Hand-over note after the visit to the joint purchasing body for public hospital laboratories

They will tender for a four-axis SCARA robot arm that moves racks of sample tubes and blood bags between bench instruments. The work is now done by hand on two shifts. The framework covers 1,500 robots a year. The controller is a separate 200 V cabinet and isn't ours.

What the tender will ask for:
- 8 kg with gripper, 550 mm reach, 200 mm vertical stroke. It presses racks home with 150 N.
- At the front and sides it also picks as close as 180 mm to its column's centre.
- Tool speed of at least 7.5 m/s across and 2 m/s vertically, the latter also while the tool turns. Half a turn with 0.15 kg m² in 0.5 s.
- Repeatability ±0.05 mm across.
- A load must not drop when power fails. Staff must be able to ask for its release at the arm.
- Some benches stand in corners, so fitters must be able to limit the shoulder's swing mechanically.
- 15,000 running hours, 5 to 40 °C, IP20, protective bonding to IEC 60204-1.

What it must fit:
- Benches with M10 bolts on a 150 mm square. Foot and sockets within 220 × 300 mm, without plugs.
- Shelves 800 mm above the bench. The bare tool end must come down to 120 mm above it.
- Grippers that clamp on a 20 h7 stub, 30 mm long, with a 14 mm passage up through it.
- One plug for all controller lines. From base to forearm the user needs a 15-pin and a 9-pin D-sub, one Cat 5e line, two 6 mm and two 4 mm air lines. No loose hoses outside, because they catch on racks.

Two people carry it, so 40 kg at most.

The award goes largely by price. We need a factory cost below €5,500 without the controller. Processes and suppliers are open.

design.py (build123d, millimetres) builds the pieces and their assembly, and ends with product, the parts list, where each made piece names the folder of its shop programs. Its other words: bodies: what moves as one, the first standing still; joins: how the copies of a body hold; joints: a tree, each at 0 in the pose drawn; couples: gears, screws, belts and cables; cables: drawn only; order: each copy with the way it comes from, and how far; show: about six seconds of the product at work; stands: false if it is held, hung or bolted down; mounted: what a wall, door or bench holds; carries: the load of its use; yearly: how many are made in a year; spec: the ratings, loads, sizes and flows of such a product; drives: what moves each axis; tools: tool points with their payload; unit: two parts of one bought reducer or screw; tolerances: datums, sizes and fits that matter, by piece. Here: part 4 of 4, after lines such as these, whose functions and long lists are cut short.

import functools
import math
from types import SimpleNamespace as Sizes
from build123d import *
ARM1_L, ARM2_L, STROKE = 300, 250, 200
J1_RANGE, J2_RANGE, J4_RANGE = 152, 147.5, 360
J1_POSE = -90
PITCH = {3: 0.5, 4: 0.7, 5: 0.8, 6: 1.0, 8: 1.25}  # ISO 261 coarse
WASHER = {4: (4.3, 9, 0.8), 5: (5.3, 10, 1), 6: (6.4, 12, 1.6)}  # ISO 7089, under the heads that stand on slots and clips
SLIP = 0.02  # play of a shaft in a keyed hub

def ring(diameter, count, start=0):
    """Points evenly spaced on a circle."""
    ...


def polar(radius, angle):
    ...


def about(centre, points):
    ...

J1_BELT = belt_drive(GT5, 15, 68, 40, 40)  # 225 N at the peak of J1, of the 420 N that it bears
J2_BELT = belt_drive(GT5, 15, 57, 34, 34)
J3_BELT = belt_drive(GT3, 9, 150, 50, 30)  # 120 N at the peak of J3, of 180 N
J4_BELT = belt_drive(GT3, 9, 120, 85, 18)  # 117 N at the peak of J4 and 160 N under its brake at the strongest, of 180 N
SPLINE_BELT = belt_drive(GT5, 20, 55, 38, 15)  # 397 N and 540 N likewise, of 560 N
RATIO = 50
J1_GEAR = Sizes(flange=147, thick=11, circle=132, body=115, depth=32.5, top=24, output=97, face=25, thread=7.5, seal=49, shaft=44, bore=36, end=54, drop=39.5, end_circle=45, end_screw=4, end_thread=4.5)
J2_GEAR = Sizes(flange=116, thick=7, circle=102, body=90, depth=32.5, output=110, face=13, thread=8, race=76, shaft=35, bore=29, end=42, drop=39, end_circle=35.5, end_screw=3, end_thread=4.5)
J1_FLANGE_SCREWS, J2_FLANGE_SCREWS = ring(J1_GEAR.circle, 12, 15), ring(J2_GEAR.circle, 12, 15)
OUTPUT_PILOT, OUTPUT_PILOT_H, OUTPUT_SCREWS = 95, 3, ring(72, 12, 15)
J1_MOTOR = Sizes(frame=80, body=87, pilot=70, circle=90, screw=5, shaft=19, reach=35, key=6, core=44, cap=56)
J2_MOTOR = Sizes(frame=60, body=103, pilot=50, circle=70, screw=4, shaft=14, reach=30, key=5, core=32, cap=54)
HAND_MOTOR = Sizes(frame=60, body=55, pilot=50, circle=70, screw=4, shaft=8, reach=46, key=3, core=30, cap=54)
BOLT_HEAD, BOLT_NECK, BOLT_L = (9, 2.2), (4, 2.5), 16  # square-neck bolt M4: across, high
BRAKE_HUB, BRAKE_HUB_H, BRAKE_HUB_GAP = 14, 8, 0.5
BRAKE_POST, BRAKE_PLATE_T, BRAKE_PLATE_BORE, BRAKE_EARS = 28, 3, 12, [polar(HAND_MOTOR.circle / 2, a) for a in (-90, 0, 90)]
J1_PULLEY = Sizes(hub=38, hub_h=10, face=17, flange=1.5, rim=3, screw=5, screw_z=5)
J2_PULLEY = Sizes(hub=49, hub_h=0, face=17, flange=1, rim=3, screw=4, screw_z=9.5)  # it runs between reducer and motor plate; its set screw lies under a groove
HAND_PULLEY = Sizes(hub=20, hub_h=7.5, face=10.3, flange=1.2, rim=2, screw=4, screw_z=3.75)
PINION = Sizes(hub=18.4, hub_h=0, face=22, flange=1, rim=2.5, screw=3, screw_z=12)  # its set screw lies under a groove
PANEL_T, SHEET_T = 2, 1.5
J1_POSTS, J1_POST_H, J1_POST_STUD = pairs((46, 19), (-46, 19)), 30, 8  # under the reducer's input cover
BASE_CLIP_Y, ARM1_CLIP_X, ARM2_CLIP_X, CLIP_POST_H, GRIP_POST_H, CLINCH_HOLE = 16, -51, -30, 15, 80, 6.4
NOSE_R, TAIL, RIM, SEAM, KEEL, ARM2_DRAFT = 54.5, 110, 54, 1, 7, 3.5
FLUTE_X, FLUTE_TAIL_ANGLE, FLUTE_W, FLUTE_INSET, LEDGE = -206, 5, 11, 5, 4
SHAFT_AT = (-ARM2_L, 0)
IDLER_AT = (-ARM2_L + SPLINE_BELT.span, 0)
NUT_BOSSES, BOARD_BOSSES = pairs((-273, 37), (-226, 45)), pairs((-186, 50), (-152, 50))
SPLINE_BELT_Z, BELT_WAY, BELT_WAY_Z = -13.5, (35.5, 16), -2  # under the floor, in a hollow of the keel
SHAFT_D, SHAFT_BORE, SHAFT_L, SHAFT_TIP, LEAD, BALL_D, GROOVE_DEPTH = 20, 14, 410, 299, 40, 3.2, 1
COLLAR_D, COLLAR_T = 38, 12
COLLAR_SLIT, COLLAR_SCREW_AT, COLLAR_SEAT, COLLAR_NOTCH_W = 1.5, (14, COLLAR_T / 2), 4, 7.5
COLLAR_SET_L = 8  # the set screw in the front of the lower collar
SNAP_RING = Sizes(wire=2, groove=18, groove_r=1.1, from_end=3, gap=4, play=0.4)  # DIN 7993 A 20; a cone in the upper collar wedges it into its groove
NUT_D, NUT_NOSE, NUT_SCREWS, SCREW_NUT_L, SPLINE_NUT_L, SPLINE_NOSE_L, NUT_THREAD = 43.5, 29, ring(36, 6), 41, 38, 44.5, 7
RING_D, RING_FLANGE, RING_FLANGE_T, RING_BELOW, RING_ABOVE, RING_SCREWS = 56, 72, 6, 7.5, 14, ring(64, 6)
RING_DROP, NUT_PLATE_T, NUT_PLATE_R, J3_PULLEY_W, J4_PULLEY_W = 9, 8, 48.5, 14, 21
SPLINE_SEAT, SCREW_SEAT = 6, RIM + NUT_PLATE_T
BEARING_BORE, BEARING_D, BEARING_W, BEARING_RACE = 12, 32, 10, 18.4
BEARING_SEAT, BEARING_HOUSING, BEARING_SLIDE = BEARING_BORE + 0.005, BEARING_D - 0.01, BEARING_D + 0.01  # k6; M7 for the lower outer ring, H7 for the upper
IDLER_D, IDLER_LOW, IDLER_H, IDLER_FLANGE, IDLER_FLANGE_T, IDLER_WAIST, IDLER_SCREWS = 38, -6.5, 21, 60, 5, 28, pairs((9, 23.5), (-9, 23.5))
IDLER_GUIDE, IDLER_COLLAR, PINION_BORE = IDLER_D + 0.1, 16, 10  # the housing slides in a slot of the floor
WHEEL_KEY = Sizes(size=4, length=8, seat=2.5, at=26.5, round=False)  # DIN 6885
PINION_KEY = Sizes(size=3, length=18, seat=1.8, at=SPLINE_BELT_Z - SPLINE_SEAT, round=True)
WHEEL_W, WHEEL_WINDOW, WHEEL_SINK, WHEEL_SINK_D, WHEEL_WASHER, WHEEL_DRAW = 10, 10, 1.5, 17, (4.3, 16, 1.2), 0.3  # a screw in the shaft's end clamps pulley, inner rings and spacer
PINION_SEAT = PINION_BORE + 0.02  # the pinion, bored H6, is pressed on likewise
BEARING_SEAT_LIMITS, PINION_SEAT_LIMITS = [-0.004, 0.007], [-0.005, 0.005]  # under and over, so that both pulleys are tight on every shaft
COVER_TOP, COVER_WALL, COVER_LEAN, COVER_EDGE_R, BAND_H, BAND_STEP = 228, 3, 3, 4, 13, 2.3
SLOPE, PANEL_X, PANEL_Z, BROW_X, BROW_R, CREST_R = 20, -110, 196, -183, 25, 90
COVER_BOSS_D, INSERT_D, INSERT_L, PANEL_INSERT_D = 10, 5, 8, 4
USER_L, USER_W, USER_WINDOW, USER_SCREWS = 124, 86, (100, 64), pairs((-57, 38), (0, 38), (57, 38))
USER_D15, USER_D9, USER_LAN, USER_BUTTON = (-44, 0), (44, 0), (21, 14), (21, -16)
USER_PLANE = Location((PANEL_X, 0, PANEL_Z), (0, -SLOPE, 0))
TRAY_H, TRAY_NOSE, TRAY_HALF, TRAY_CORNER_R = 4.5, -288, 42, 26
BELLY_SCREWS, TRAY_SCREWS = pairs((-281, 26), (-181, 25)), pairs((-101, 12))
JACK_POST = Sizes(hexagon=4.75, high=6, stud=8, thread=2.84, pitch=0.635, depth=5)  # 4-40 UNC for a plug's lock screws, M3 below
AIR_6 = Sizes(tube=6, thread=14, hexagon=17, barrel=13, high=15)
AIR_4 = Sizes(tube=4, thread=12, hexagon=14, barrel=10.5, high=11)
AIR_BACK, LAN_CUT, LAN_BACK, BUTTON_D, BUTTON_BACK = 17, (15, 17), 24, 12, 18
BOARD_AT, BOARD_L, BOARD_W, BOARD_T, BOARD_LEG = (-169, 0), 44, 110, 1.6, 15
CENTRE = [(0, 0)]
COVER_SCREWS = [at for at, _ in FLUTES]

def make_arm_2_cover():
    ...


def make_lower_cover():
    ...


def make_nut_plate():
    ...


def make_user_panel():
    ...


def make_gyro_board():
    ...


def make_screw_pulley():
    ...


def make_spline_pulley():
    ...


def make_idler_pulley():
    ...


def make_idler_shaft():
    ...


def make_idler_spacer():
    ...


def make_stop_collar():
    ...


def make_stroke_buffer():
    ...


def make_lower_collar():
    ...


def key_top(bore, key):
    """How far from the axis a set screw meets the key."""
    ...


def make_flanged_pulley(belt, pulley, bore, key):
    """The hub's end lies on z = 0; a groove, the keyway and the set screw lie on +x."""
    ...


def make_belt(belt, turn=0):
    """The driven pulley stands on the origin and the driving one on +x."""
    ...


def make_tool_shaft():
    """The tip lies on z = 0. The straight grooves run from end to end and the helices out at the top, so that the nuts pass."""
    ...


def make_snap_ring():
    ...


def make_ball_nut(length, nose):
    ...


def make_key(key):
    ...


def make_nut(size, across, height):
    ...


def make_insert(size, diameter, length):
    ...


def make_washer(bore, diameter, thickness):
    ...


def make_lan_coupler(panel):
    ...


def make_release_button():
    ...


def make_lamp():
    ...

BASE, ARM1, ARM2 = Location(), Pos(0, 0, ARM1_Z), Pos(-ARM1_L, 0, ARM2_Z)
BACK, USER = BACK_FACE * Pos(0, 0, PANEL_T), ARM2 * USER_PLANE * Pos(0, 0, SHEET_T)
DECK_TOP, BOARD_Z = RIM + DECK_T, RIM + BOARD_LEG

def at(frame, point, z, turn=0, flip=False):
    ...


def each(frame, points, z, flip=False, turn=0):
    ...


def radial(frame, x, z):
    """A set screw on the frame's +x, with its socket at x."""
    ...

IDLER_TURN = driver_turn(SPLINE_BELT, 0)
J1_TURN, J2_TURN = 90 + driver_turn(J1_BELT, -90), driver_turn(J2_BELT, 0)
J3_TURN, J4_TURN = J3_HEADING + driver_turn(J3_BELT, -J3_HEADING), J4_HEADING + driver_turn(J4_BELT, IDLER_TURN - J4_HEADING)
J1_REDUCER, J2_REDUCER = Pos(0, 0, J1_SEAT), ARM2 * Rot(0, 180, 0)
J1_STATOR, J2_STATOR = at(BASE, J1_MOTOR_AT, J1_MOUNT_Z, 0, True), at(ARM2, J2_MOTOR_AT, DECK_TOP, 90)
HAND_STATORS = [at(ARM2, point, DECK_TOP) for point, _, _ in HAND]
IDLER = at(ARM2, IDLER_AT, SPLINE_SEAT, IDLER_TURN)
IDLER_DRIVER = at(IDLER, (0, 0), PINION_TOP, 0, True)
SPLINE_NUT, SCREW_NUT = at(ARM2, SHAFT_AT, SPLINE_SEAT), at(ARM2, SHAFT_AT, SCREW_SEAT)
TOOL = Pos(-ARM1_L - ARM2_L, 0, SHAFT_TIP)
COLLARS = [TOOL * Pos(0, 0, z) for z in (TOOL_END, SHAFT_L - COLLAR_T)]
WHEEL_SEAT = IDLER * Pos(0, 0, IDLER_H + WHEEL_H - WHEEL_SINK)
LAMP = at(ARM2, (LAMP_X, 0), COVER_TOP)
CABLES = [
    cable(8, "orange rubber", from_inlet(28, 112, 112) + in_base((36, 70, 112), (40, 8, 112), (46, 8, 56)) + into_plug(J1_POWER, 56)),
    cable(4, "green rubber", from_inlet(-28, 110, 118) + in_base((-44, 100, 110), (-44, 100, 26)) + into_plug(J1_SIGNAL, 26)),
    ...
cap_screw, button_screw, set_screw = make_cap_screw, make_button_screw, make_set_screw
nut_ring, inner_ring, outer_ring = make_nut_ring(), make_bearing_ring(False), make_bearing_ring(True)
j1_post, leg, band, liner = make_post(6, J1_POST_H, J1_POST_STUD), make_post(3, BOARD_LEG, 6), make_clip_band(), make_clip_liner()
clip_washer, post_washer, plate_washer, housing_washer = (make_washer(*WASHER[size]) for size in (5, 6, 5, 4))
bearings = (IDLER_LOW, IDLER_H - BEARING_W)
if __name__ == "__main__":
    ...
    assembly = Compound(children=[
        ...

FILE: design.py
        *[p * housing_washer for p in each(ARM2, about(IDLER_AT, IDLER_SCREWS), SPLINE_SEAT + IDLER_FLANGE_T)],  # Idler screw washer
        *[p * cap_screw(4, 16) for p in each(ARM2, about(IDLER_AT, IDLER_SCREWS), SPLINE_SEAT + IDLER_FLANGE_T + WASHER[4][2])],  # Idler screw
        *[IDLER * Pos(0, 0, z) * outer_ring for z in bearings],  # Bearing outer ring
        *[IDLER * Pos(0, 0, z) * inner_ring for z in bearings],  # Bearing inner ring
        IDLER * make_idler_shaft(),  # Idler shaft-1
        IDLER * Pos(0, 0, IDLER_LOW + BEARING_W) * make_idler_spacer(),  # Idler spacer-1
        IDLER * Pos(BEARING_BORE / 2 - WHEEL_KEY.seat, 0, WHEEL_KEY.at) * make_key(WHEEL_KEY),  # Idler key-1
        IDLER * Pos(0, 0, IDLER_H) * make_idler_pulley(),  # Idler pulley-1
        WHEEL_SEAT * make_washer(*WHEEL_WASHER),  # Idler washer-1
        WHEEL_SEAT * Pos(0, 0, WHEEL_WASHER[2]) * button_screw(4, 10),  # Idler end screw-1
        IDLER * Pos(PINION_BORE / 2 - PINION_KEY.seat, 0, PINION_KEY.at) * make_key(PINION_KEY),  # Pinion key-1
        IDLER_DRIVER * make_flanged_pulley(SPLINE_BELT, PINION, PINION_BORE, PINION_KEY.size),  # Pinion-1
        radial(IDLER_DRIVER, key_top(PINION_BORE, PINION_KEY.size) + 3, PINION.screw_z) * set_screw(3, 3),  # Pinion set screw-1
        at(ARM2, SHAFT_AT, SPLINE_BELT_Z) * make_belt(SPLINE_BELT),  # Spline belt-1
        *[p * nut_ring for p in (SPLINE_NUT, SCREW_NUT)],  # Nut bearing
        *[p * cap_screw(4, 12) for n in (SPLINE_NUT, SCREW_NUT) for p in each(n, RING_SCREWS, RING_FLANGE_T)],  # Nut bearing screw
        SPLINE_NUT * make_ball_nut(SPLINE_NUT_L, SPLINE_NOSE_L),  # Spline nut-1
        at(SPLINE_NUT, (0, 0), -RING_DROP, 0, True) * make_spline_pulley(),  # Spline pulley-1
        *[p * cap_screw(3, 25) for p in each(SPLINE_NUT, NUT_SCREWS, -RING_DROP - J4_PULLEY_W, True)],  # Spline pulley screw
        at(ARM2, SHAFT_AT, RIM) * make_nut_plate(),  # Nut plate-1
        *[p * cap_screw(4, 16) for p in each(ARM2, NUT_BOSSES, SCREW_SEAT)],  # Nut plate screw
        SCREW_NUT * make_ball_nut(SCREW_NUT_L, J3_PULLEY_W),  # Screw nut-1
        SCREW_NUT * Pos(0, 0, SCREW_NUT_L - RING_DROP) * make_stroke_buffer(),  # Stroke buffer-1
        at(SCREW_NUT, (0, 0), -RING_DROP, 0, True) * make_screw_pulley(),  # Screw pulley-1
        *[p * cap_screw(3, 20) for p in each(SCREW_NUT, NUT_SCREWS, -RING_DROP - J3_PULLEY_W, True)],  # Screw pulley screw
        TOOL * make_tool_shaft(),  # Tool shaft-1
        COLLARS[0] * make_lower_collar(),  # Lower collar-1
        radial(COLLARS[0] * Rot(0, 0, -90), (SHAFT_D - SLIP) / 2 + COLLAR_SET_L, COLLAR_T / 2) * set_screw(3, COLLAR_SET_L),  # Collar set screw-1
        COLLARS[1] * make_stop_collar(),  # Stop collar-1
        TOOL * Pos(0, 0, SHAFT_L - SNAP_RING.from_end) * make_snap_ring(),  # Shaft snap ring-1
        *[radial(p * Pos(0, COLLAR_SCREW_AT[0], 0), COLLAR_SEAT, COLLAR_SCREW_AT[1]) * cap_screw(4, 12) for p in COLLARS],  # Collar screw
        *[p * leg for p in each(ARM2, BOARD_BOSSES, RIM)],  # Board leg
        at(ARM2, BOARD_AT, BOARD_Z) * make_gyro_board(),  # Gyro board-1
        *[p * cap_screw(3, 6) for p in each(ARM2, BOARD_BOSSES, BOARD_Z + BOARD_T)],  # Board screw
        at(ARM2, SHAFT_AT, -KEEL) * make_lower_cover(),  # Lower cover-1
        *[p * button_screw(3, 10) for p in each(ARM2, BELLY_SCREWS, -KEEL - TRAY_H, True) + each(ARM2, TRAY_SCREWS, -KEEL - 2.5, True)],  # Lower cover screw
        ARM2 * make_arm_2_cover(),  # Arm 2 cover-1
        *[p * make_insert(4, INSERT_D, INSERT_L) for p in each(ARM2, COVER_SCREWS, RIM, True)],  # Insert
        *[p * button_screw(4, 12) for p in each(ARM2, COVER_SCREWS, RIM - LEDGE, True)],  # Cover screw
        ARM2 * USER_PLANE * make_user_panel(),  # User panel-1
        *[p * make_insert(3, PANEL_INSERT_D, COVER_WALL) for p in each(USER, USER_SCREWS, -SHEET_T)],  # Panel insert
        *[p * button_screw(3, 6) for p in each(USER, USER_SCREWS, 0)],  # Panel screw
        at(USER, USER_LAN, 0) * make_lan_coupler(SHEET_T),  # User LAN coupler-1
        at(USER, USER_BUTTON, 0) * make_release_button(),  # Release button-1
        at(USER, USER_BUTTON, -SHEET_T - 3) * make_nut(BUTTON_D, 14, 3),  # Button nut-1
        LAMP * make_lamp(),  # Lamp-1
        LAMP * Pos(0, 0, -COVER_WALL - 5) * make_nut(22, 27, 5),  # Lamp nut-1
    ])


def made(folder, material, finish):
    return {"folder": folder, "material": material, "finish": finish}


def bought(name, material, finish, grams, threads=(), **more):
    return {"bought": name, "material": material, "finish": finish, "grams": grams, **({"threads": list(threads)} if threads else {}), **more}


def threads(size, start, end, points=CENTRE, male=False, pitch=None):
    return [{"male": male, "d": size, "pitch": pitch or PITCH[size], "from": [x, y, start], "to": [x, y, end]} for x, y in points]


def side_thread(size, start, end, z):
    return [{"male": False, "d": size, "pitch": PITCH[size], "from": [start, 0, z], "to": [end, 0, z]}]


def reducer(joint, name, gear, grams, housing_threads, top):
    return {f"{joint} reducer housing": bought(name, "alloy steel", "bright steel", grams[0], housing_threads),
            f"{joint} reducer output": bought(name, "bearing steel", "bright steel", grams[1], threads(5, top, top - gear.thread, OUTPUT_SCREWS)),
            f"{joint} wave generator": bought(name, "alloy steel", "bright steel", grams[2], threads(gear.end_screw, -gear.drop, gear.end_thread - gear.drop, ring(gear.end_circle, 6)))}


def servo(joint, name, grams):
    return {f"{joint} motor stator": bought(name, "electrical steel", "black paint", grams[0]), f"{joint} motor rotor": bought(name, "steel", "bright steel", grams[1]),
            f"{joint} encoder": bought(name, "PBT-GF30", "dark grey plastic", grams[2])}


def stock_pulley(belt, pulley, bore, key, grams, material="aluminium 6061", finish="aluminium", fit=""):
    name = f"timing pulley {belt.form.pitch}GT, {belt.driver} teeth, {belt.width} mm belt, bore {bore}{fit}, keyway {key}"
    return bought(name, material, finish, grams, side_thread(pulley.screw, key_top(bore, key), pulley.hub / 2, pulley.screw_z))


def stock_belt(belt, grams):
    return bought(f"timing belt {belt.teeth * belt.form.pitch}-{belt.form.pitch}GT-{belt.width}, glass cord, {belt.teeth} teeth", "rubber", "black rubber", grams)


def standoff(size, length, stud, grams):
    return bought(f"male-female hexagon standoff M{size} x {length} + {stud}, steel", "steel", "zinc steel", grams, threads(size, 0, -stud, male=True) + threads(size, length, length - 2 * size - 1))


def union(air, grams):
    name, tube = f"bulkhead push-in union, {air.tube} mm tube, M{air.thread} x 1, 10 bar", air.tube
    return {f"Air union {tube}": bought(name, "brass", "nickel", grams, threads(air.thread, 0, -10, male=True, pitch=1)),
            f"Union nut {tube}": bought(name, "brass", "nickel", grams / 10, threads(air.thread, 0, 3, pitch=1)),
            f"Blue collet {tube}": bought(name, "acetal (POM)", "#1a56c4 plastic", 0.2), f"White collet {tube}": bought(name, "acetal (POM)", "light grey plastic", 0.2)}


def copies(name, *numbers):
    return [f"{name}-{n}" for n in numbers or [1]]


def series(name, first, last):
    return copies(name, *range(first, last + 1))


def ones(*names):
    return [f"{name}-1" for name in names]


def put(names, way=(0, 0, 1), travel=60):
    return {"put": names, "from": [round(v, 4) for v in way], "travel": travel}


def fit_belt(name):
    return {"put": [f"{name}-1"], "in_place": "threaded"}


def clip(number):
    return [f"{name}-{number}" for name in ("Clip band", "Clip liner", "Clip washer", "Grip screw")]


def fit_clip(number):
    """The clip is closed round the bundle and screwed down."""
    band, liner, washer, screw = clip(number)
    return [put([band, liner]), put([washer]), put([screw])]


def padded(block, pad, face):
    return {"group": block, "steps": [put(ones(block)), *[put(copies(name, n), (0, side, 0), 10) for name in (pad, face) for n, side in ((1, 1), (2, -1))]]}


def earth_stack(*numbers):
    """What goes on an earth screw, layer by layer."""
    return [copies(name, *numbers) for name in ("Earth tooth washer", "Earth lug", "Earth lock washer")]


def earths(*numbers):
    return earth_stack(*numbers) + [copies("Earth screw", *numbers)]


def hinge(name, on, moves, place, **more):
    return {"name": name, "type": "hinge", "on": on, "moves": moves, "at": list(place.position), "axis": [0, 0, 1], **more}


def panel_steps(out, number, lan):
    """Sockets and unions go into the connector plate (1) or the user panel (2)."""
    both, back = (2 * number - 1, 2 * number), [-v for v in out]
    sockets = [f"{name} {pins}-pin-{number}" for name in ("Socket", "Harness plug") for pins in (15, 9)]
    return [put(sockets + [lan], out, 40), put(series("Jack post", 4 * number - 3, 4 * number), out, 20),
            *[put([f"Air union {tube}-{n}", f"{colour} collet {tube}-{number}"], out, 40) for tube, order in ((6, ("Blue", "White")[::3 - 2 * number]), (4, ("White", "Blue"))) for n, colour in zip(both, order)],
            put(series("Socket nut", 4 * number - 3, 4 * number), back, 30), put(copies("Union nut 6", *both) + copies("Union nut 4", *both), back, 30)]


def along(turn):
    return (*polar(1, turn), 0)


DOWN, OUT_BACK, OUT_USER = (0, 0, -1), (0, 1, 0), (-math.sin(math.radians(SLOPE)), 0, math.cos(math.radians(SLOPE)))
IN_USER = tuple(-v for v in OUT_USER)
J1_BUFFER, J2_BUFFER = ("J1 stop block", "Stop pad", "Stop face"), ("J2 stop block", "J2 stop pad", "J2 stop face")
PAINT, PLASTIC = "#c9c9c8 paint", "#c9c9c8 plastic"
SPLINE_SET = "ball screw spline set 20 mm, lead 40, hollow shaft 410 long with a snap ring groove, with two rotary nuts"
BRAKE_NAME, INLET_NAME = "spring-applied brake 1 N m, 24 V 7 W, square hub, 56 x 13", "heavy-duty connector size 10 B, 42 poles and earth, 250 V 10 A, with two levers"
D15_NAME, D9_NAME = (f"D-sub panel socket, {pins} pins, 1 A, flange 3 thick, with a keyed harness plug at its back" for pins in (15, 9))
CLIP_NAME = "P-clip DIN 3016, 19 mm, band 12 wide, rubber-lined steel, M5"
LAMP_NAME, BUTTON_NAME = "dome signal lamp 22 mm, LED, 24 V 20 mA, orange", "flush stainless button switch M12, momentary changeover, 24 V 2 A"
# Screws in turning pieces, reducer flanges, jacks and stop blocks are set with threadlocker, which has no piece of its own
SCREWS = {
    "ISO4762 M3x6": ["Board screw"], "ISO4762 M3x10": ["Sleeve screw"], "ISO4762 M3x12": ["Brake screw"], "ISO4762 M3x20": ["Screw pulley screw"], "ISO4762 M3x25": ["Spline pulley screw"],
    "ISO4762 M4x10": ["Back screw", "Cap screw", "Brake plate screw", "Earth screw"],
    "ISO4762 M4x12": ["J2 flange screw", "J2 motor screw", "Nut bearing screw", "Collar screw"],
    "ISO4762 M4x16": ["Nut plate screw", "J1 pulley screw", "Idler screw"], "ISO4762 M4x20": ["Hand motor screw"],
    "ISO4762 M5x8": ["Grip screw"], "ISO4762 M5x12": ["J1 motor screw", "J2 block screw", "Jack block screw"], "ISO4762 M5x14": ["Motor plate screw"], "ISO4762 M5x16": ["Output screw", "J1 block screw"],
    "ISO4762 M5x25": ["Jack screw"], "ISO4762 M5x30": ["J1 flange screw", "J1 hub screw"],
    "ISO4762 M6x16": ["J1 post screw"], "ISO4762 M8x12": ["Stop bolt"],
    "ISO7380 M3x6": ["Panel screw"], "ISO7380 M3x10": ["Lower cover screw"], "ISO7380 M3x16": ["J2 pulley screw"],
    "ISO7380 M4x8": ["Bottom screw"], "ISO7380 M4x10": ["Inlet screw", "Panel earth screw", "Idler end screw"], "ISO7380 M4x12": ["Cover screw", "End screw"],
    "ISO4026 M3x3": ["Hub set screw", "Pinion set screw"], "ISO4026 M3x8": ["Collar set screw"], "ISO4026 M4x4": ["Pulley set screw"], "ISO4026 M4x6": ["J2 set screw"], "ISO4026 M5x6": ["J1 set screw"],
    "ISO2338 4x10": ["Dowel"], "ISO7089 M4": ["Idler screw washer"], "ISO7089 M5": ["Clip washer", "Motor plate washer"], "ISO7089 M6": ["J1 post washer"], "CLINCH M5": ["Clinch nut"],
    "ISO4032 M3": ["Socket nut"], "ISO4032 M4": ["Hand motor nut", "Inlet nut", "Panel earth nut"], "INSERT M4x8": ["Insert"], "INSERT M3x3": ["Panel insert"],
    "BEARING 6201": ["Bearing inner ring", "Bearing outer ring"], "ORING 84x2": ["O-ring"],
}

product = {
    "name": "SCARA robot, 550 mm reach, 8 kg",
    "yearly": 1500,
    "pieces": {
        "Base": made("base", "aluminium A356", PAINT),
        "Arm 1": made("arm_1", "aluminium A356", PAINT),
        "Arm 2": made("arm_2", "aluminium A356", PAINT),
        "Arm 2 cover": made("arm_2_cover", "ABS V0", PLASTIC),
        "Lower cover": made("lower_cover", "ABS V0", "#2a2496 plastic"),
        "Joint cap": made("joint_cap", "ABS V0", PLASTIC),
        "End cover": made("end_cover", "ABS V0", PLASTIC),
        "Bottom plate": made("bottom_plate", "steel DC01", "zinc steel"),
        "Rear cover": made("rear_cover", "steel DC01", PAINT),
        "Connector plate": made("connector_plate", "steel DC01", PAINT),
        "User panel": made("user_panel", "steel DC01", "dark grey paint"),
        "J1 plate": made("j1_plate", "steel C45", "nickel"),
        "J1 hub": made("j1_hub", "steel C45", "nickel"),
        "J1 motor plate": made("j1_motor_plate", "mild steel S235", "zinc steel"),
        "J2 motor plate": made("j2_motor_plate", "mild steel S235", "zinc steel"),
        "Hand motor plate": made("hand_motor_plate", "mild steel S235", "zinc steel"),
        "Brake plate": made("brake_plate", "mild steel S235", "zinc steel"),
        "Nut plate": made("nut_plate", "aluminium 6061-T6", "aluminium"),
        "J1 pulley": made("j1_pulley", "aluminium 6061-T6", "aluminium"),
        "J2 pulley": made("j2_pulley", "aluminium 6061-T6", "aluminium"),
        "Screw pulley": made("screw_pulley", "aluminium 6061-T6", "aluminium"),
        "Spline pulley": made("spline_pulley", "aluminium 6061-T6", "aluminium"),
        "Idler pulley": made("idler_pulley", "aluminium 6061-T6", "aluminium"),
        "Idler shaft": made("idler_shaft", "alloy steel 42CrMo4", "blackened steel"),
        "Idler spacer": made("idler_spacer", "steel C45", "blackened steel"),
        "Idler housing": made("idler_housing", "aluminium 6061-T6", "aluminium"),
        "Cable sleeve": made("cable_sleeve", "acetal (POM)", "white plastic"),
        "Stop collar": made("stop_collar", "stainless steel 303", "stainless steel"),
        "Lower collar": made("lower_collar", "stainless steel 303", "stainless steel"),
        "Jack block": made("jack_block", "mild steel S235", "zinc steel"),
        "Stop pad": made("stop_pad", "rubber NBR", "black rubber"),
        "J2 stop pad": made("j2_stop_pad", "rubber NBR", "black rubber"),
        "Stop face": made("stop_face", "wear steel 450 HB", "blackened steel"),
        "J2 stop face": made("j2_stop_face", "wear steel 450 HB", "blackened steel"),
        "Stroke buffer": made("stroke_buffer", "rubber NBR", "black rubber"),
        "J1 stop block": made("j1_stop_block", "mild steel S235", "blackened steel"),
        "J2 stop block": made("j2_stop_block", "mild steel S235", "blackened steel"),
        "Gyro board": made("gyro_board", "FR4", "green"),
        **reducer("J1", "high-torque hollow strain wave gear, size 32 unit with crossed roller bearing, 50 to 1, 99 N m, 281 N m peak, 4800 rpm at most, bore 36; dowel holes, dowel slot and four M6 in its input cover to order", J1_GEAR, (3060, 900, 400),
                  threads(6, -J1_GEAR.depth, J1_POST_STUD + 2 - J1_GEAR.depth, J1_POSTS), J1_GEAR.face),
        **reducer("J2", "high-torque hollow strain wave gear, size 25 unit with crossed roller bearing, 50 to 1, 51 N m, 127 N m peak, 5600 rpm at most, bore 29; flange and output ring to order", J2_GEAR, (1180, 850, 200),
                  threads(4, 0, J2_GEAR.thick, J2_FLANGE_SCREWS), J2_GEAR.face + OUTPUT_PILOT_H),
        **servo("J1", "AC servo motor 750 W, 200 V, 2.39 N m, 6000 rpm at most, with batteryless absolute encoder", (1750, 600, 120)),
        **servo("J2", "AC servo motor 600 W, 200 V, 1.91 N m, 6000 rpm at most, with batteryless absolute encoder", (1200, 450, 90)),
        **servo("Hand", "AC servo motor 200 W, 200 V, 0.64 N m, 6000 rpm at most, with batteryless absolute encoder, keyed shaft 8 x 46 to order", (600, 170, 90)),
        "J1 power plug": bought("keyed motor plug with latches, 4 poles, 250 V 15 A", "PA6", "black plastic", 5),
        "J1 encoder plug": bought("keyed encoder plug with latches, 4 poles and screen", "PA6", "black plastic", 2),
        "Brake": bought(BRAKE_NAME, "mild steel S235", "zinc steel", 165),
        "Brake disc": bought(BRAKE_NAME, "friction lining", "black linings", 6),
        "Brake hub": bought("square brake hub 14 mm, bore 8, keyway 3", "steel", "blackened steel", 8, side_thread(3, HAND_MOTOR.shaft / 2, BRAKE_HUB / 2, BRAKE_HUB_H - 2)),
        "Hub circlip": bought("shaft circlip DIN 471 8 x 0.8, groove 7.6 x 0.9", "spring steel", "blackened spring steel", 0.2, flexible=True),
        "J1 motor pulley": stock_pulley(J1_BELT, J1_PULLEY, J1_MOTOR.shaft, J1_MOTOR.key, 165),
        "J2 motor pulley": stock_pulley(J2_BELT, J2_PULLEY, J2_MOTOR.shaft, J2_MOTOR.key, 98),
        "J3 motor pulley": stock_pulley(J3_BELT, HAND_PULLEY, HAND_MOTOR.shaft, HAND_MOTOR.key, 22),
        "J4 motor pulley": stock_pulley(J4_BELT, HAND_PULLEY, HAND_MOTOR.shaft, HAND_MOTOR.key, 28, "steel C45", "blackened steel"),
        "Pinion": stock_pulley(SPLINE_BELT, PINION, PINION_BORE, PINION_KEY.size, 50, "steel C45", "blackened steel", " H6"),
        "J1 belt": stock_belt(J1_BELT, 20), "J2 belt": stock_belt(J2_BELT, 17), "J3 belt": stock_belt(J3_BELT, 9), "J4 belt": stock_belt(J4_BELT, 8), "Spline belt": stock_belt(SPLINE_BELT, 22),
        "Tool shaft": bought(SPLINE_SET, "bearing steel", "bright steel", 475),
        "Screw nut": bought(SPLINE_SET, "bearing steel", "bright steel", 405, threads(3, -RING_DROP, NUT_THREAD - RING_DROP, NUT_SCREWS)),
        "Spline nut": bought(SPLINE_SET, "bearing steel", "bright steel", 450, threads(3, -RING_DROP, NUT_THREAD - RING_DROP, NUT_SCREWS)),
        "Nut bearing": bought(SPLINE_SET, "bearing steel", "bright steel", 190),
        "Shaft snap ring": bought("round wire snap ring DIN 7993 A 20, wire 2, groove 18", "spring steel", "blackened spring steel", 1.4, flexible=True),
        "Idler key": bought("parallel key DIN 6885 B 4 x 4 x 8", "steel C45", "bright steel", 1),
        "Idler washer": bought("large or penny washer M4, 16 x 1.2, zinc steel", "steel", "zinc steel", 1.8),
        "Pinion key": bought("parallel key DIN 6885 A 3 x 3 x 18", "steel C45", "bright steel", 1.2),
        "J1 post": standoff(6, J1_POST_H, J1_POST_STUD, 19), "Grip post": standoff(5, GRIP_POST_H, 8, 34), "Clip post": standoff(5, CLIP_POST_H, 8, 6), "Board leg": standoff(3, BOARD_LEG, 6, 3),
        "Brake post": bought("hexagon standoff M4 x 28, steel", "steel", "zinc steel", 6, threads(4, 0, BRAKE_POST)),
        "Clip band": bought(CLIP_NAME, "steel", "zinc steel", 7), "Clip liner": bought(CLIP_NAME, "rubber", "black rubber", 2, flexible=True),
        "Stop washer": bought("shim ring 8 x 14 x 1, steel, DIN 988", "steel", "bright steel", 0.8),
        "Hand motor bolt": bought("low-head square-neck bolt M4 x 16, class 8.8", "steel", "zinc steel", 2.5, threads(4, -BOLT_NECK[1], -BOLT_L, male=True)),
        "Earth lug": bought("ring terminal M4, 1.5 mm2", "copper", "tin", 1),
        "Earth tooth washer": bought("serrated lock washer DIN 6798 A 4.3", "spring steel", "zinc steel", 0.1),
        "Earth lock washer": bought("split lock washer DIN 127 B 4", "spring steel", "zinc steel", 0.2),
        "Inlet": bought(INLET_NAME, "aluminium A380", "#4a4d52 paint", 190),
        "Inlet lever": bought(INLET_NAME, "PA6-GF30", "black plastic", 18),
        "Socket 15-pin": bought(D15_NAME, "steel", "nickel", 11), "Harness plug 15-pin": bought(D15_NAME, "PA6", "white plastic", 0.8),
        "Socket 9-pin": bought(D9_NAME, "steel", "nickel", 8), "Harness plug 9-pin": bought(D9_NAME, "PA6", "white plastic", 0.6),
        "Jack post": bought("D-sub jack post, 4-40 UNC female, M3 male, 6 + 8", "brass", "nickel", 1.2,
                            threads(3, 0, -JACK_POST.stud, male=True) + threads(JACK_POST.thread, JACK_POST.high, JACK_POST.high - JACK_POST.depth, pitch=JACK_POST.pitch)),
        "Base LAN coupler": bought("RJ45 snap-in coupler, Cat 5e, for a 2 mm panel", "PC", "black plastic", 8),
        "User LAN coupler": bought("RJ45 snap-in coupler, Cat 5e, for a 1.5 mm panel", "PC", "black plastic", 8),
        **union(AIR_6, 22), **union(AIR_4, 14),
        "Release button": bought(BUTTON_NAME, "stainless steel 304", "stainless steel", 6, threads(BUTTON_D, 0, -12, male=True, pitch=0.75)),
        "Button nut": bought(BUTTON_NAME, "brass", "nickel", 1, threads(BUTTON_D, 0, 3, pitch=0.75)),
        "Lamp": bought(LAMP_NAME, "PC", "#c2491d plastic", 18, threads(22, 0, -14, male=True, pitch=1)),
        "Lamp nut": bought(LAMP_NAME, "PA6", "black plastic", 2, threads(22, 0, 5, pitch=1)),
        **{name: {"bought": size} for size, names in SCREWS.items() for name in names},
    },
    "bodies": {
        "base": ones("Base"),
        "J1 input": ones("J1 wave generator", "J1 pulley") + series("J1 pulley screw", 1, 6),
        "J1 rotor": ones("J1 motor rotor", "J1 motor pulley", "J1 set screw"),
        "arm 1": ones("Arm 1", "J1 reducer output", "J1 hub", "J2 reducer output", "O-ring", "J1 stop block", "Clip post")
        + series("J1 hub screw", 1, 12) + series("Output screw", 1, 12) + series("Sleeve screw", 1, 6) + series("Cap screw", 1, 8) + series("End screw", 1, 8)
        + copies("Stop bolt", 2, 3) + copies("Stop washer", 2, 3) + copies("Dowel", 3, 4, 8, 9) + sum(earths(3, 4), []) + clip(2)
        + [c for name in ("Cable sleeve", "Stop pad", "Stop face", "J1 block screw", "Joint cap", "End cover") for c in copies(name, 1, 2)],
        "arm 2": ones("Arm 2", "J2 stop block", "J2 reducer housing", "J2 motor plate", "J2 motor stator", "J2 encoder", "J2 belt", "Hand motor plate", "J3 belt", "J4 belt", "Spline belt", "Idler housing",
                      "Nut plate", "Grip post", "Gyro board", "Lower cover", "Arm 2 cover", "User panel", "User LAN coupler", "Panel earth screw", "Panel earth nut", "Release button", "Button nut", "Lamp", "Lamp nut")
        + [c for name in ("J2 block screw", "J2 stop pad", "J2 stop face", "Hand motor stator", "Hand encoder", "Hand motor bolt", "Hand motor nut", "Brake plate", "Brake", "Bearing outer ring", "Nut bearing") for c in copies(name, 1, 2)]
        + [c for name in ("J2 motor screw", "Motor plate washer", "Idler screw", "Idler screw washer", "Nut plate screw", "Board leg", "Board screw", "Insert", "Cover screw") for c in series(name, 1, 4)]
        + [c for name in ("Brake post", "Hand motor screw", "Brake plate screw", "Brake screw", "Lower cover screw", "Panel screw", "Panel insert") for c in series(name, 1, 6)]
        + [c for name in ("Air union 6", "Air union 4", "Union nut 6", "Union nut 4") for c in copies(name, 3, 4)]
        + [f"{name}-2" for name in ("Socket 15-pin", "Socket 9-pin", "Harness plug 15-pin", "Harness plug 9-pin", "Blue collet 6", "White collet 6", "Blue collet 4", "White collet 4")]
        + series("J2 flange screw", 1, 12) + series("Nut bearing screw", 1, 12) + series("Motor plate screw", 1, 8) + series("Jack post", 5, 8) + series("Socket nut", 5, 8)
        + series("Dowel", 5, 7) + sum(earths(5, 6) + earth_stack(7), []) + clip(3),
        "J2 input": ones("J2 wave generator", "J2 pulley") + series("J2 pulley screw", 1, 6),
        "J2 rotor": ones("J2 motor rotor", "J2 motor pulley", "J2 set screw"),
        "J3 rotor": ones("Hand motor rotor", "J3 motor pulley", "Pulley set screw", "Brake hub", "Hub set screw", "Hub circlip", "Brake disc"),
        "J4 rotor": ["J4 motor pulley-1"] + [f"{name}-2" for name in ("Hand motor rotor", "Pulley set screw", "Brake hub", "Hub set screw", "Hub circlip", "Brake disc")],
        "idler": ones("Idler shaft", "Idler spacer", "Idler key", "Idler pulley", "Idler washer", "Idler end screw", "Pinion key", "Pinion", "Pinion set screw") + copies("Bearing inner ring", 1, 2),
        "screw nut": ones("Screw nut", "Screw pulley", "Stroke buffer") + series("Screw pulley screw", 1, 6),
        "spline nut": ones("Spline nut", "Spline pulley") + series("Spline pulley screw", 1, 6),
        "shaft": ones("Tool shaft", "Stop collar", "Shaft snap ring", "Lower collar", "Collar set screw") + copies("Collar screw", 1, 2),
    },
    "joins": [
        *[[insert, "Arm 2 cover-1", "press"] for insert in series("Insert", 1, 4) + series("Panel insert", 1, 6)],  # they are set hot, and the plastic flows into their knurls
        *[[collar, "Tool shaft-1", "clamp"] for collar in ones("Stop collar", "Lower collar")],
        *[[f"Dowel-{n}", piece, "press"] for n, piece in enumerate(ones("J1 reducer housing", "J1 reducer housing", "J1 hub", "Arm 1", "J2 reducer housing", "Arm 2", "Arm 2", "J1 hub", "J1 hub"), 1)],
        *[[f"{pad}-{n}", other, "glue"] for block, pad, face in (J1_BUFFER, J2_BUFFER) for n in (1, 2) for other in (f"{block}-1", f"{face}-{n}")],
        ["Stroke buffer-1", "Screw nut-1", "glue"],
        ["Clinch nut-1", "Bottom plate-1", "press"],
        *[[f"Bearing inner ring-{n}", "Idler shaft-1", "press"] for n in (1, 2)],
        ["Bearing outer ring-1", "Idler housing-1", "press"],
        *[[pulley, "Idler shaft-1", "press"] for pulley in ones("Idler pulley", "Pinion")],
        ["Base LAN coupler-1", "Connector plate-1", "snap"], ["User LAN coupler-1", "User panel-1", "snap"],
        ["J1 power plug-1", "J1 motor stator-1", "snap"], ["J1 encoder plug-1", "J1 encoder-1", "snap"],
    ],

    "joints": [
        hinge("J1", "base", "arm 1", J1_REDUCER, range=[-J1_RANGE - J1_POSE, J1_RANGE - J1_POSE]),
        hinge("J2", "arm 1", "arm 2", J2_REDUCER, range=[-J2_RANGE, J2_RANGE]),
        hinge("J4", "arm 2", "spline nut", SPLINE_NUT, range=[-J4_RANGE, J4_RANGE]),
        {"name": "J3", "type": "slide", "on": "spline nut", "moves": "shaft", "at": list(SPLINE_NUT.position), "axis": [0, 0, 1], "range": [-STROKE, 0]},
        hinge("J1 input", "base", "J1 input", J1_REDUCER),
        hinge("J1 rotor", "base", "J1 rotor", J1_STATOR),
        hinge("J2 input", "arm 2", "J2 input", J2_REDUCER),
        hinge("J2 rotor", "arm 2", "J2 rotor", J2_STATOR),
        hinge("screw nut", "arm 2", "screw nut", SCREW_NUT),
        hinge("J3 rotor", "arm 2", "J3 rotor", HAND_STATORS[0]),
        hinge("idler", "arm 2", "idler", IDLER),
        hinge("J4 rotor", "arm 2", "J4 rotor", HAND_STATORS[1]),
    ],
    "couples": [
        {"follows": "J1 input", "drive": "J1", "ratio": -RATIO, "between": ["J1 wave generator-1", "J1 reducer output-1"], "unit": True},
        {"follows": "J1 rotor", "drive": "J1 input", "between": ["J1 motor pulley-1", "J1 pulley-1"], "belt": "J1 belt-1"},
        {"follows": "J2 input", "drive": "J2", "ratio": RATIO, "between": ["J2 wave generator-1", "J2 reducer output-1"], "unit": True},
        {"follows": "J2 rotor", "drive": "J2 input", "between": ["J2 motor pulley-1", "J2 pulley-1"], "belt": "J2 belt-1"},
        # the screw nut also turns one to one with J4, or the shaft would screw itself up and down; here it follows the stroke alone
        {"follows": "screw nut", "drive": "J3", "ratio": -360 / LEAD, "between": ["Screw nut-1", "Tool shaft-1"], "unit": True},
        {"follows": "J3 rotor", "drive": "screw nut", "between": ["J3 motor pulley-1", "Screw pulley-1"], "belt": "J3 belt-1"},
        {"follows": "idler", "drive": "J4", "between": ["Pinion-1", "Spline pulley-1"], "belt": "Spline belt-1"},
        {"follows": "J4 rotor", "drive": "idler", "between": ["J4 motor pulley-1", "Idler pulley-1"], "belt": "J4 belt-1"},
    ],
    # J1 is rated as its motor at 70 %, J2 as its reducer, J3 and J4 as their motors at 90 %. J1 and J2 run at their reducers' top speeds, 4800 and 5600 rpm: 8460 mm/s at the tool.
    "drives": [
        {"joint": "J1", "by": ["J1 motor stator-1", "J1 motor rotor-1"], "rated": 83, "peak": 250, "speed": 576, "brake": False},
        {"joint": "J2", "by": ["J2 motor stator-1", "J2 motor rotor-1"], "rated": 51, "peak": 127, "speed": 672, "brake": False},
        {"joint": "J3", "by": ["Hand motor stator-1", "Hand motor rotor-1"], "rated": 150, "peak": 450, "speed": 2350, "brake": True, "with": "J4"},
        {"joint": "J4", "by": ["Hand motor stator-2", "Hand motor rotor-2"], "rated": 6.9, "peak": 12, "speed": 2800, "brake": True},
    ],
    "tools": [{"on": "Tool shaft-1", "at": list(TOOL.position), "payload_kg": 8}],
    "cables": CABLES,
    # An endless belt is laid round its pulleys before the harness or the shaft passes through it, and is changed over their free ends
    "order": [
        put(ones("Base")), *[{"put": layer, "path": [[0, 0, 20], [0, 100, 0]]} for layer in earths(1, 2) + earth_stack(9) + [["Earth screw-7"]]],
        {"group": "J1 unit", "steps": [
            put(ones("J1 reducer housing", "J1 reducer output", "J1 wave generator")), put(["Dowel-2"], travel=30), put(["Dowel-1"], DOWN, 50),
            put(ones("J1 pulley"), DOWN, 30), put(series("J1 pulley screw", 1, 6) + series("J1 post", 1, 4), DOWN, 70)]},
        put(["@J1 unit"], travel=90), put(ones("J1 plate"), travel=40), put(series("J1 flange screw", 1, 12) + ones("Stop washer"), travel=50), put(ones("Stop bolt"), travel=30),
        {"group": "J1 motor", "steps": [
            put(ones("J1 motor plate")), put(ones("J1 motor stator", "J1 motor rotor", "J1 encoder"), DOWN), put(series("J1 motor screw", 1, 4), DOWN, 120),
            put(ones("J1 motor pulley")), put(ones("J1 set screw"), along(J1_TURN), 40), put(copies("Jack block", 1, 2)), put(copies("Jack block screw", 1, 2), DOWN, 120), fit_belt("J1 belt")]},
        # the motor brings its belt in through the rear window, under the reducer's pulley, and lifts it onto that; clamp and jack screws are reached the same way, with the robot on its table
        {"put": ["@J1 motor"], "path": [[0, 0, -21], [0, 200, 0]]}, *[{"put": series(name, 1, 4), "path": [[0, 0, -25], [0, 200, 0]]} for name in ("J1 post washer", "J1 post screw")],
        put(copies("Jack screw", 1, 2), OUT_BACK, 110),
        # hub and arm 1 take their dowels on an anvil; these then slide into the reducers' outputs, so that the crossed rollers take no pressing force
        {"group": "J1 hub", "steps": [put(ones("J1 hub")), put(copies("Dowel", 8, 9), DOWN, 20), put(["Dowel-3"], travel=20)]}, put(["@J1 hub"], travel=30),
        {"group": "arm 1", "steps": [
            put(ones("Arm 1")), put(["Dowel-4"], travel=20), padded(*J1_BUFFER), put(["@J1 stop block"], DOWN, 30), put(copies("J1 block screw", 1, 2), DOWN, 30),
            put(copies("Stop washer", 2, 3), travel=30), put(copies("Stop bolt", 2, 3), travel=30),
            *[{"put": layer, "path": [[0, 0, 14], [10, 0, 0], [0, 0, 50]]} for layer in earths(3, 4)], put(ones("Clip post"), travel=70)]},
        put(["@arm 1"], travel=30), put(series("J1 hub screw", 1, 12), travel=90), put(ones("Cable sleeve"), travel=150), put(series("Sleeve screw", 1, 3), travel=70),
        {"group": "arm 2", "steps": [
            put(ones("Arm 2")), put(copies("Dowel", 6, 7), travel=20), padded(*J2_BUFFER), put(["@J2 stop block"], DOWN, 20),
            {"group": "J2 reducer", "steps": [put(ones("J2 reducer housing", "J2 reducer output", "J2 wave generator")), put(ones("O-ring"), DOWN, 20), put(["Dowel-5"], travel=50)]},
            put(["@J2 reducer"], DOWN), put(series("J2 flange screw", 1, 12) + copies("J2 block screw", 1, 2), travel=70), put(ones("J2 pulley")), put(series("J2 pulley screw", 1, 6)),
            put(ones("Nut bearing", "Spline nut"), travel=110), put(series("Nut bearing screw", 1, 6), travel=70),
            # each ring is pressed by its own face: the lower bearing on the shaft and with it into the housing, then the upper one down on the spacer, its outer ring sliding
            {"group": "idler", "steps": [
                put(ones("Idler shaft")), put(ones("Bearing outer ring", "Bearing inner ring")), put(ones("Idler spacer")), put(ones("Idler housing")), put(["Bearing outer ring-2", "Bearing inner ring-2"], travel=30),
                # the shaft's upper end stands on an anvil while the pinion is pressed up to the collar
                put(ones("Pinion key"), along(IDLER_TURN), 30), put(ones("Pinion"), DOWN, 40), put(ones("Idler key", "Pinion set screw"), along(IDLER_TURN), 30)]},
            # the belt is laid between the pinion's flanges first; the spline pulley, which has none, then slides up into it
            put(["@idler"], travel=90), fit_belt("Spline belt"), put(ones("Spline pulley"), DOWN), put(series("Spline pulley screw", 1, 6), DOWN),
            put(series("Idler screw washer", 1, 4), travel=70), put(series("Idler screw", 1, 4), travel=70),
            # the shaft's lower end stands on an anvil while its pulley is pressed on, so that the bearings take no force
            put(ones("Idler pulley")), put(ones("Idler washer")), put(ones("Idler end screw")),
            {"group": "J2 motor", "steps": [
                put(ones("J2 motor plate")), put(ones("J2 motor stator", "J2 motor rotor", "J2 encoder")), put(series("J2 motor screw", 1, 4), travel=140),
                put(ones("J2 motor pulley"), DOWN), put(ones("J2 set screw"), along(J2_TURN), 40), fit_belt("J2 belt")]},
            put(["@J2 motor"]),
            {"group": "hand motors", "steps": [
                put(ones("Hand motor plate")), put(ones("Grip post")), put(ones("Hand motor stator", "Hand motor rotor", "Hand encoder"), travel=150), put(["Hand motor stator-2", "Hand motor rotor-2", "Hand encoder-2"], travel=150),
                put(series("Brake post", 1, 6) + copies("Hand motor bolt", 1, 2), DOWN), put(series("Hand motor screw", 1, 6) + copies("Hand motor nut", 1, 2), travel=100),
                put(ones("J3 motor pulley", "J4 motor pulley"), DOWN), put(copies("Pulley set screw", 1), along(J3_TURN), 50), put(copies("Pulley set screw", 2), along(J4_TURN), 50),
                fit_belt("J3 belt"), fit_belt("J4 belt"), put(copies("Brake plate", 1, 2), DOWN, 30), put(series("Brake plate screw", 1, 6) + copies("Brake hub", 1, 2), DOWN, 30),
                put(copies("Hub circlip", 1, 2), DOWN, 20), put(copies("Hub set screw", 1), along(J3_TURN + 90), 20), put(copies("Hub set screw", 2), along(J4_TURN + 90), 20),
                put(ones("Brake", "Brake disc"), DOWN, 30), put(["Brake-2", "Brake disc-2"], DOWN, 30), put(series("Brake screw", 1, 6), DOWN, 30)]},
            put(["@hand motors"]),
            # the screw nut stays on its shaft as delivered; the spline nut keeps its balls in a cage, and the shaft's straight grooves enter it from the tip
            {"group": "ball screw", "steps": [
                put(["Tool shaft-1", "Screw nut-1", "Nut bearing-2"]), put(ones("Stroke buffer"), travel=240), put(ones("Nut plate"), DOWN, 180), put(series("Nut bearing screw", 7, 12)),
                put(ones("Screw pulley"), DOWN, 170), put(series("Screw pulley screw", 1, 6), DOWN, 30)]},
            put(["@ball screw"], travel=220), put(series("Nut plate screw", 1, 4) + series("Board leg", 1, 4)),
            put(series("Motor plate washer", 1, 4), travel=150), put(series("Motor plate screw", 1, 8), travel=150), *[put(layer) for layer in earths(5, 6)],
            put(ones("Gyro board"), travel=90), put(series("Board screw", 1, 4), travel=90),
            put(ones("Lower cover"), DOWN, 100), put(series("Lower cover screw", 1, 6), DOWN)]},
        put(["End cover-2"], (-1, 0, 0)), put(series("End screw", 5, 8), (-1, 0, 0)), put(["@arm 2"], travel=100),
        put(series("Output screw", 1, 12), DOWN, 80), put(["Cable sleeve-2"], DOWN, 150), put(series("Sleeve screw", 4, 6), DOWN, 70),
        # the harness is drawn through the sleeves here, plug by plug, with J1 and J2 at mid-range; only its clips have a step
        *fit_clip(2), *fit_clip(3),
        {"group": "bottom", "steps": [put(ones("Bottom plate")), put(ones("Clinch nut"), DOWN, 10), *fit_clip(1)]},
        put(["@bottom"], DOWN, 50), put(series("Bottom screw", 1, 4), DOWN, 20),
        {"group": "cover", "steps": [put(ones("Arm 2 cover")), put(series("Insert", 1, 4), DOWN, 20), put(series("Panel insert", 1, 6), OUT_USER, 20), put(ones("Lamp")), put(ones("Lamp nut"), DOWN, 200)]},
        put(["@cover"], travel=280), put(series("Cover screw", 1, 4), DOWN, 70),
        {"group": "user panel", "steps": [
            put(ones("User panel")), *panel_steps(OUT_USER, 2, "User LAN coupler-1"), put(ones("Release button", "Panel earth screw"), OUT_USER, 40),
            *[put(layer, IN_USER, 30) for layer in earth_stack(7)], put(ones("Button nut", "Panel earth nut"), IN_USER, 30)]},
        put(["@user panel"], OUT_USER), put(series("Panel screw", 1, 6), OUT_USER, 30),
        put(ones("Lower collar"), DOWN), put(ones("Stop collar"), travel=30), put(ones("Shaft snap ring"), travel=50),
        put(copies("Collar screw", 1, 2), (1, 0, 0), 30), put(ones("Collar set screw"), (0, -1, 0), 20),
        put(["Joint cap-1"], travel=30), put(series("Cap screw", 1, 4), travel=30), put(["Joint cap-2"], DOWN, 30), put(series("Cap screw", 5, 8), DOWN, 30),
        put(["End cover-1"], (1, 0, 0)), put(series("End screw", 1, 4), (1, 0, 0)),
        {"group": "connector plate", "steps": [
            put(ones("Connector plate")), put(["Inlet-1", "Inlet lever-1", "Inlet lever-2"], OUT_BACK), put(series("Inlet screw", 1, 4), OUT_BACK, 12), put(series("Inlet nut", 1, 4), (0, -1, 0), 20),
            *panel_steps(OUT_BACK, 1, "Base LAN coupler-1"), put(["Panel earth screw-2"], OUT_BACK, 40),
            *[put(layer, (0, -1, 0), 30) for layer in earth_stack(8)], put(["Panel earth nut-2"], (0, -1, 0), 30)]},
        # the connector plate waits 100 behind the base on its service loops, while a hand reaches up through the window and plugs in the J1 motor
        {"put": ones("J1 power plug", "J1 encoder plug"), "path": [[0, 0, -12], [0, 100, 0]]},
        put(["@connector plate"], OUT_BACK, 100), put(ones("Rear cover"), OUT_BACK), put(["Earth tooth washer-10"], OUT_BACK), put(series("Back screw", 1, 8), OUT_BACK),
    ],
    "show": [
        {"move": {"J1": 35, "J2": 75, "J4": -90}, "seconds": 1}, {"move": {"J3": -190}, "seconds": 0.5}, {"move": {"J3": -10}, "seconds": 0.5},
        {"move": {"J1": 175, "J2": -80, "J4": 270}, "seconds": 1.6}, {"move": {"J3": -190}, "seconds": 0.5}, {"move": {"J3": 0}, "seconds": 0.5},
        {"move": {"J1": 0, "J2": 0, "J4": 0}, "seconds": 1.4},
    ],
    "carries": [{"on": ["Tool shaft-1"], "newtons": 80}],
    "spec": {"grams": 35000, "volts": 200, "ip": 20, "loads": [{"on": "Tool shaft-1", "newtons": 150, "way": [0, 0, 1], "at": list(TOOL.position)}]},
    "tolerances": {"Idler shaft": {"features": [{"at": [-BEARING_SEAT / 2, 0, IDLER_H], "size": BEARING_SEAT_LIMITS, "ra": 0.8},
                                                {"at": [-PINION_SEAT / 2, 0, PINION_KEY.at], "size": PINION_SEAT_LIMITS, "ra": 0.8}]}},
    "stands": False,
    "mounted": ["Base-1"],
}
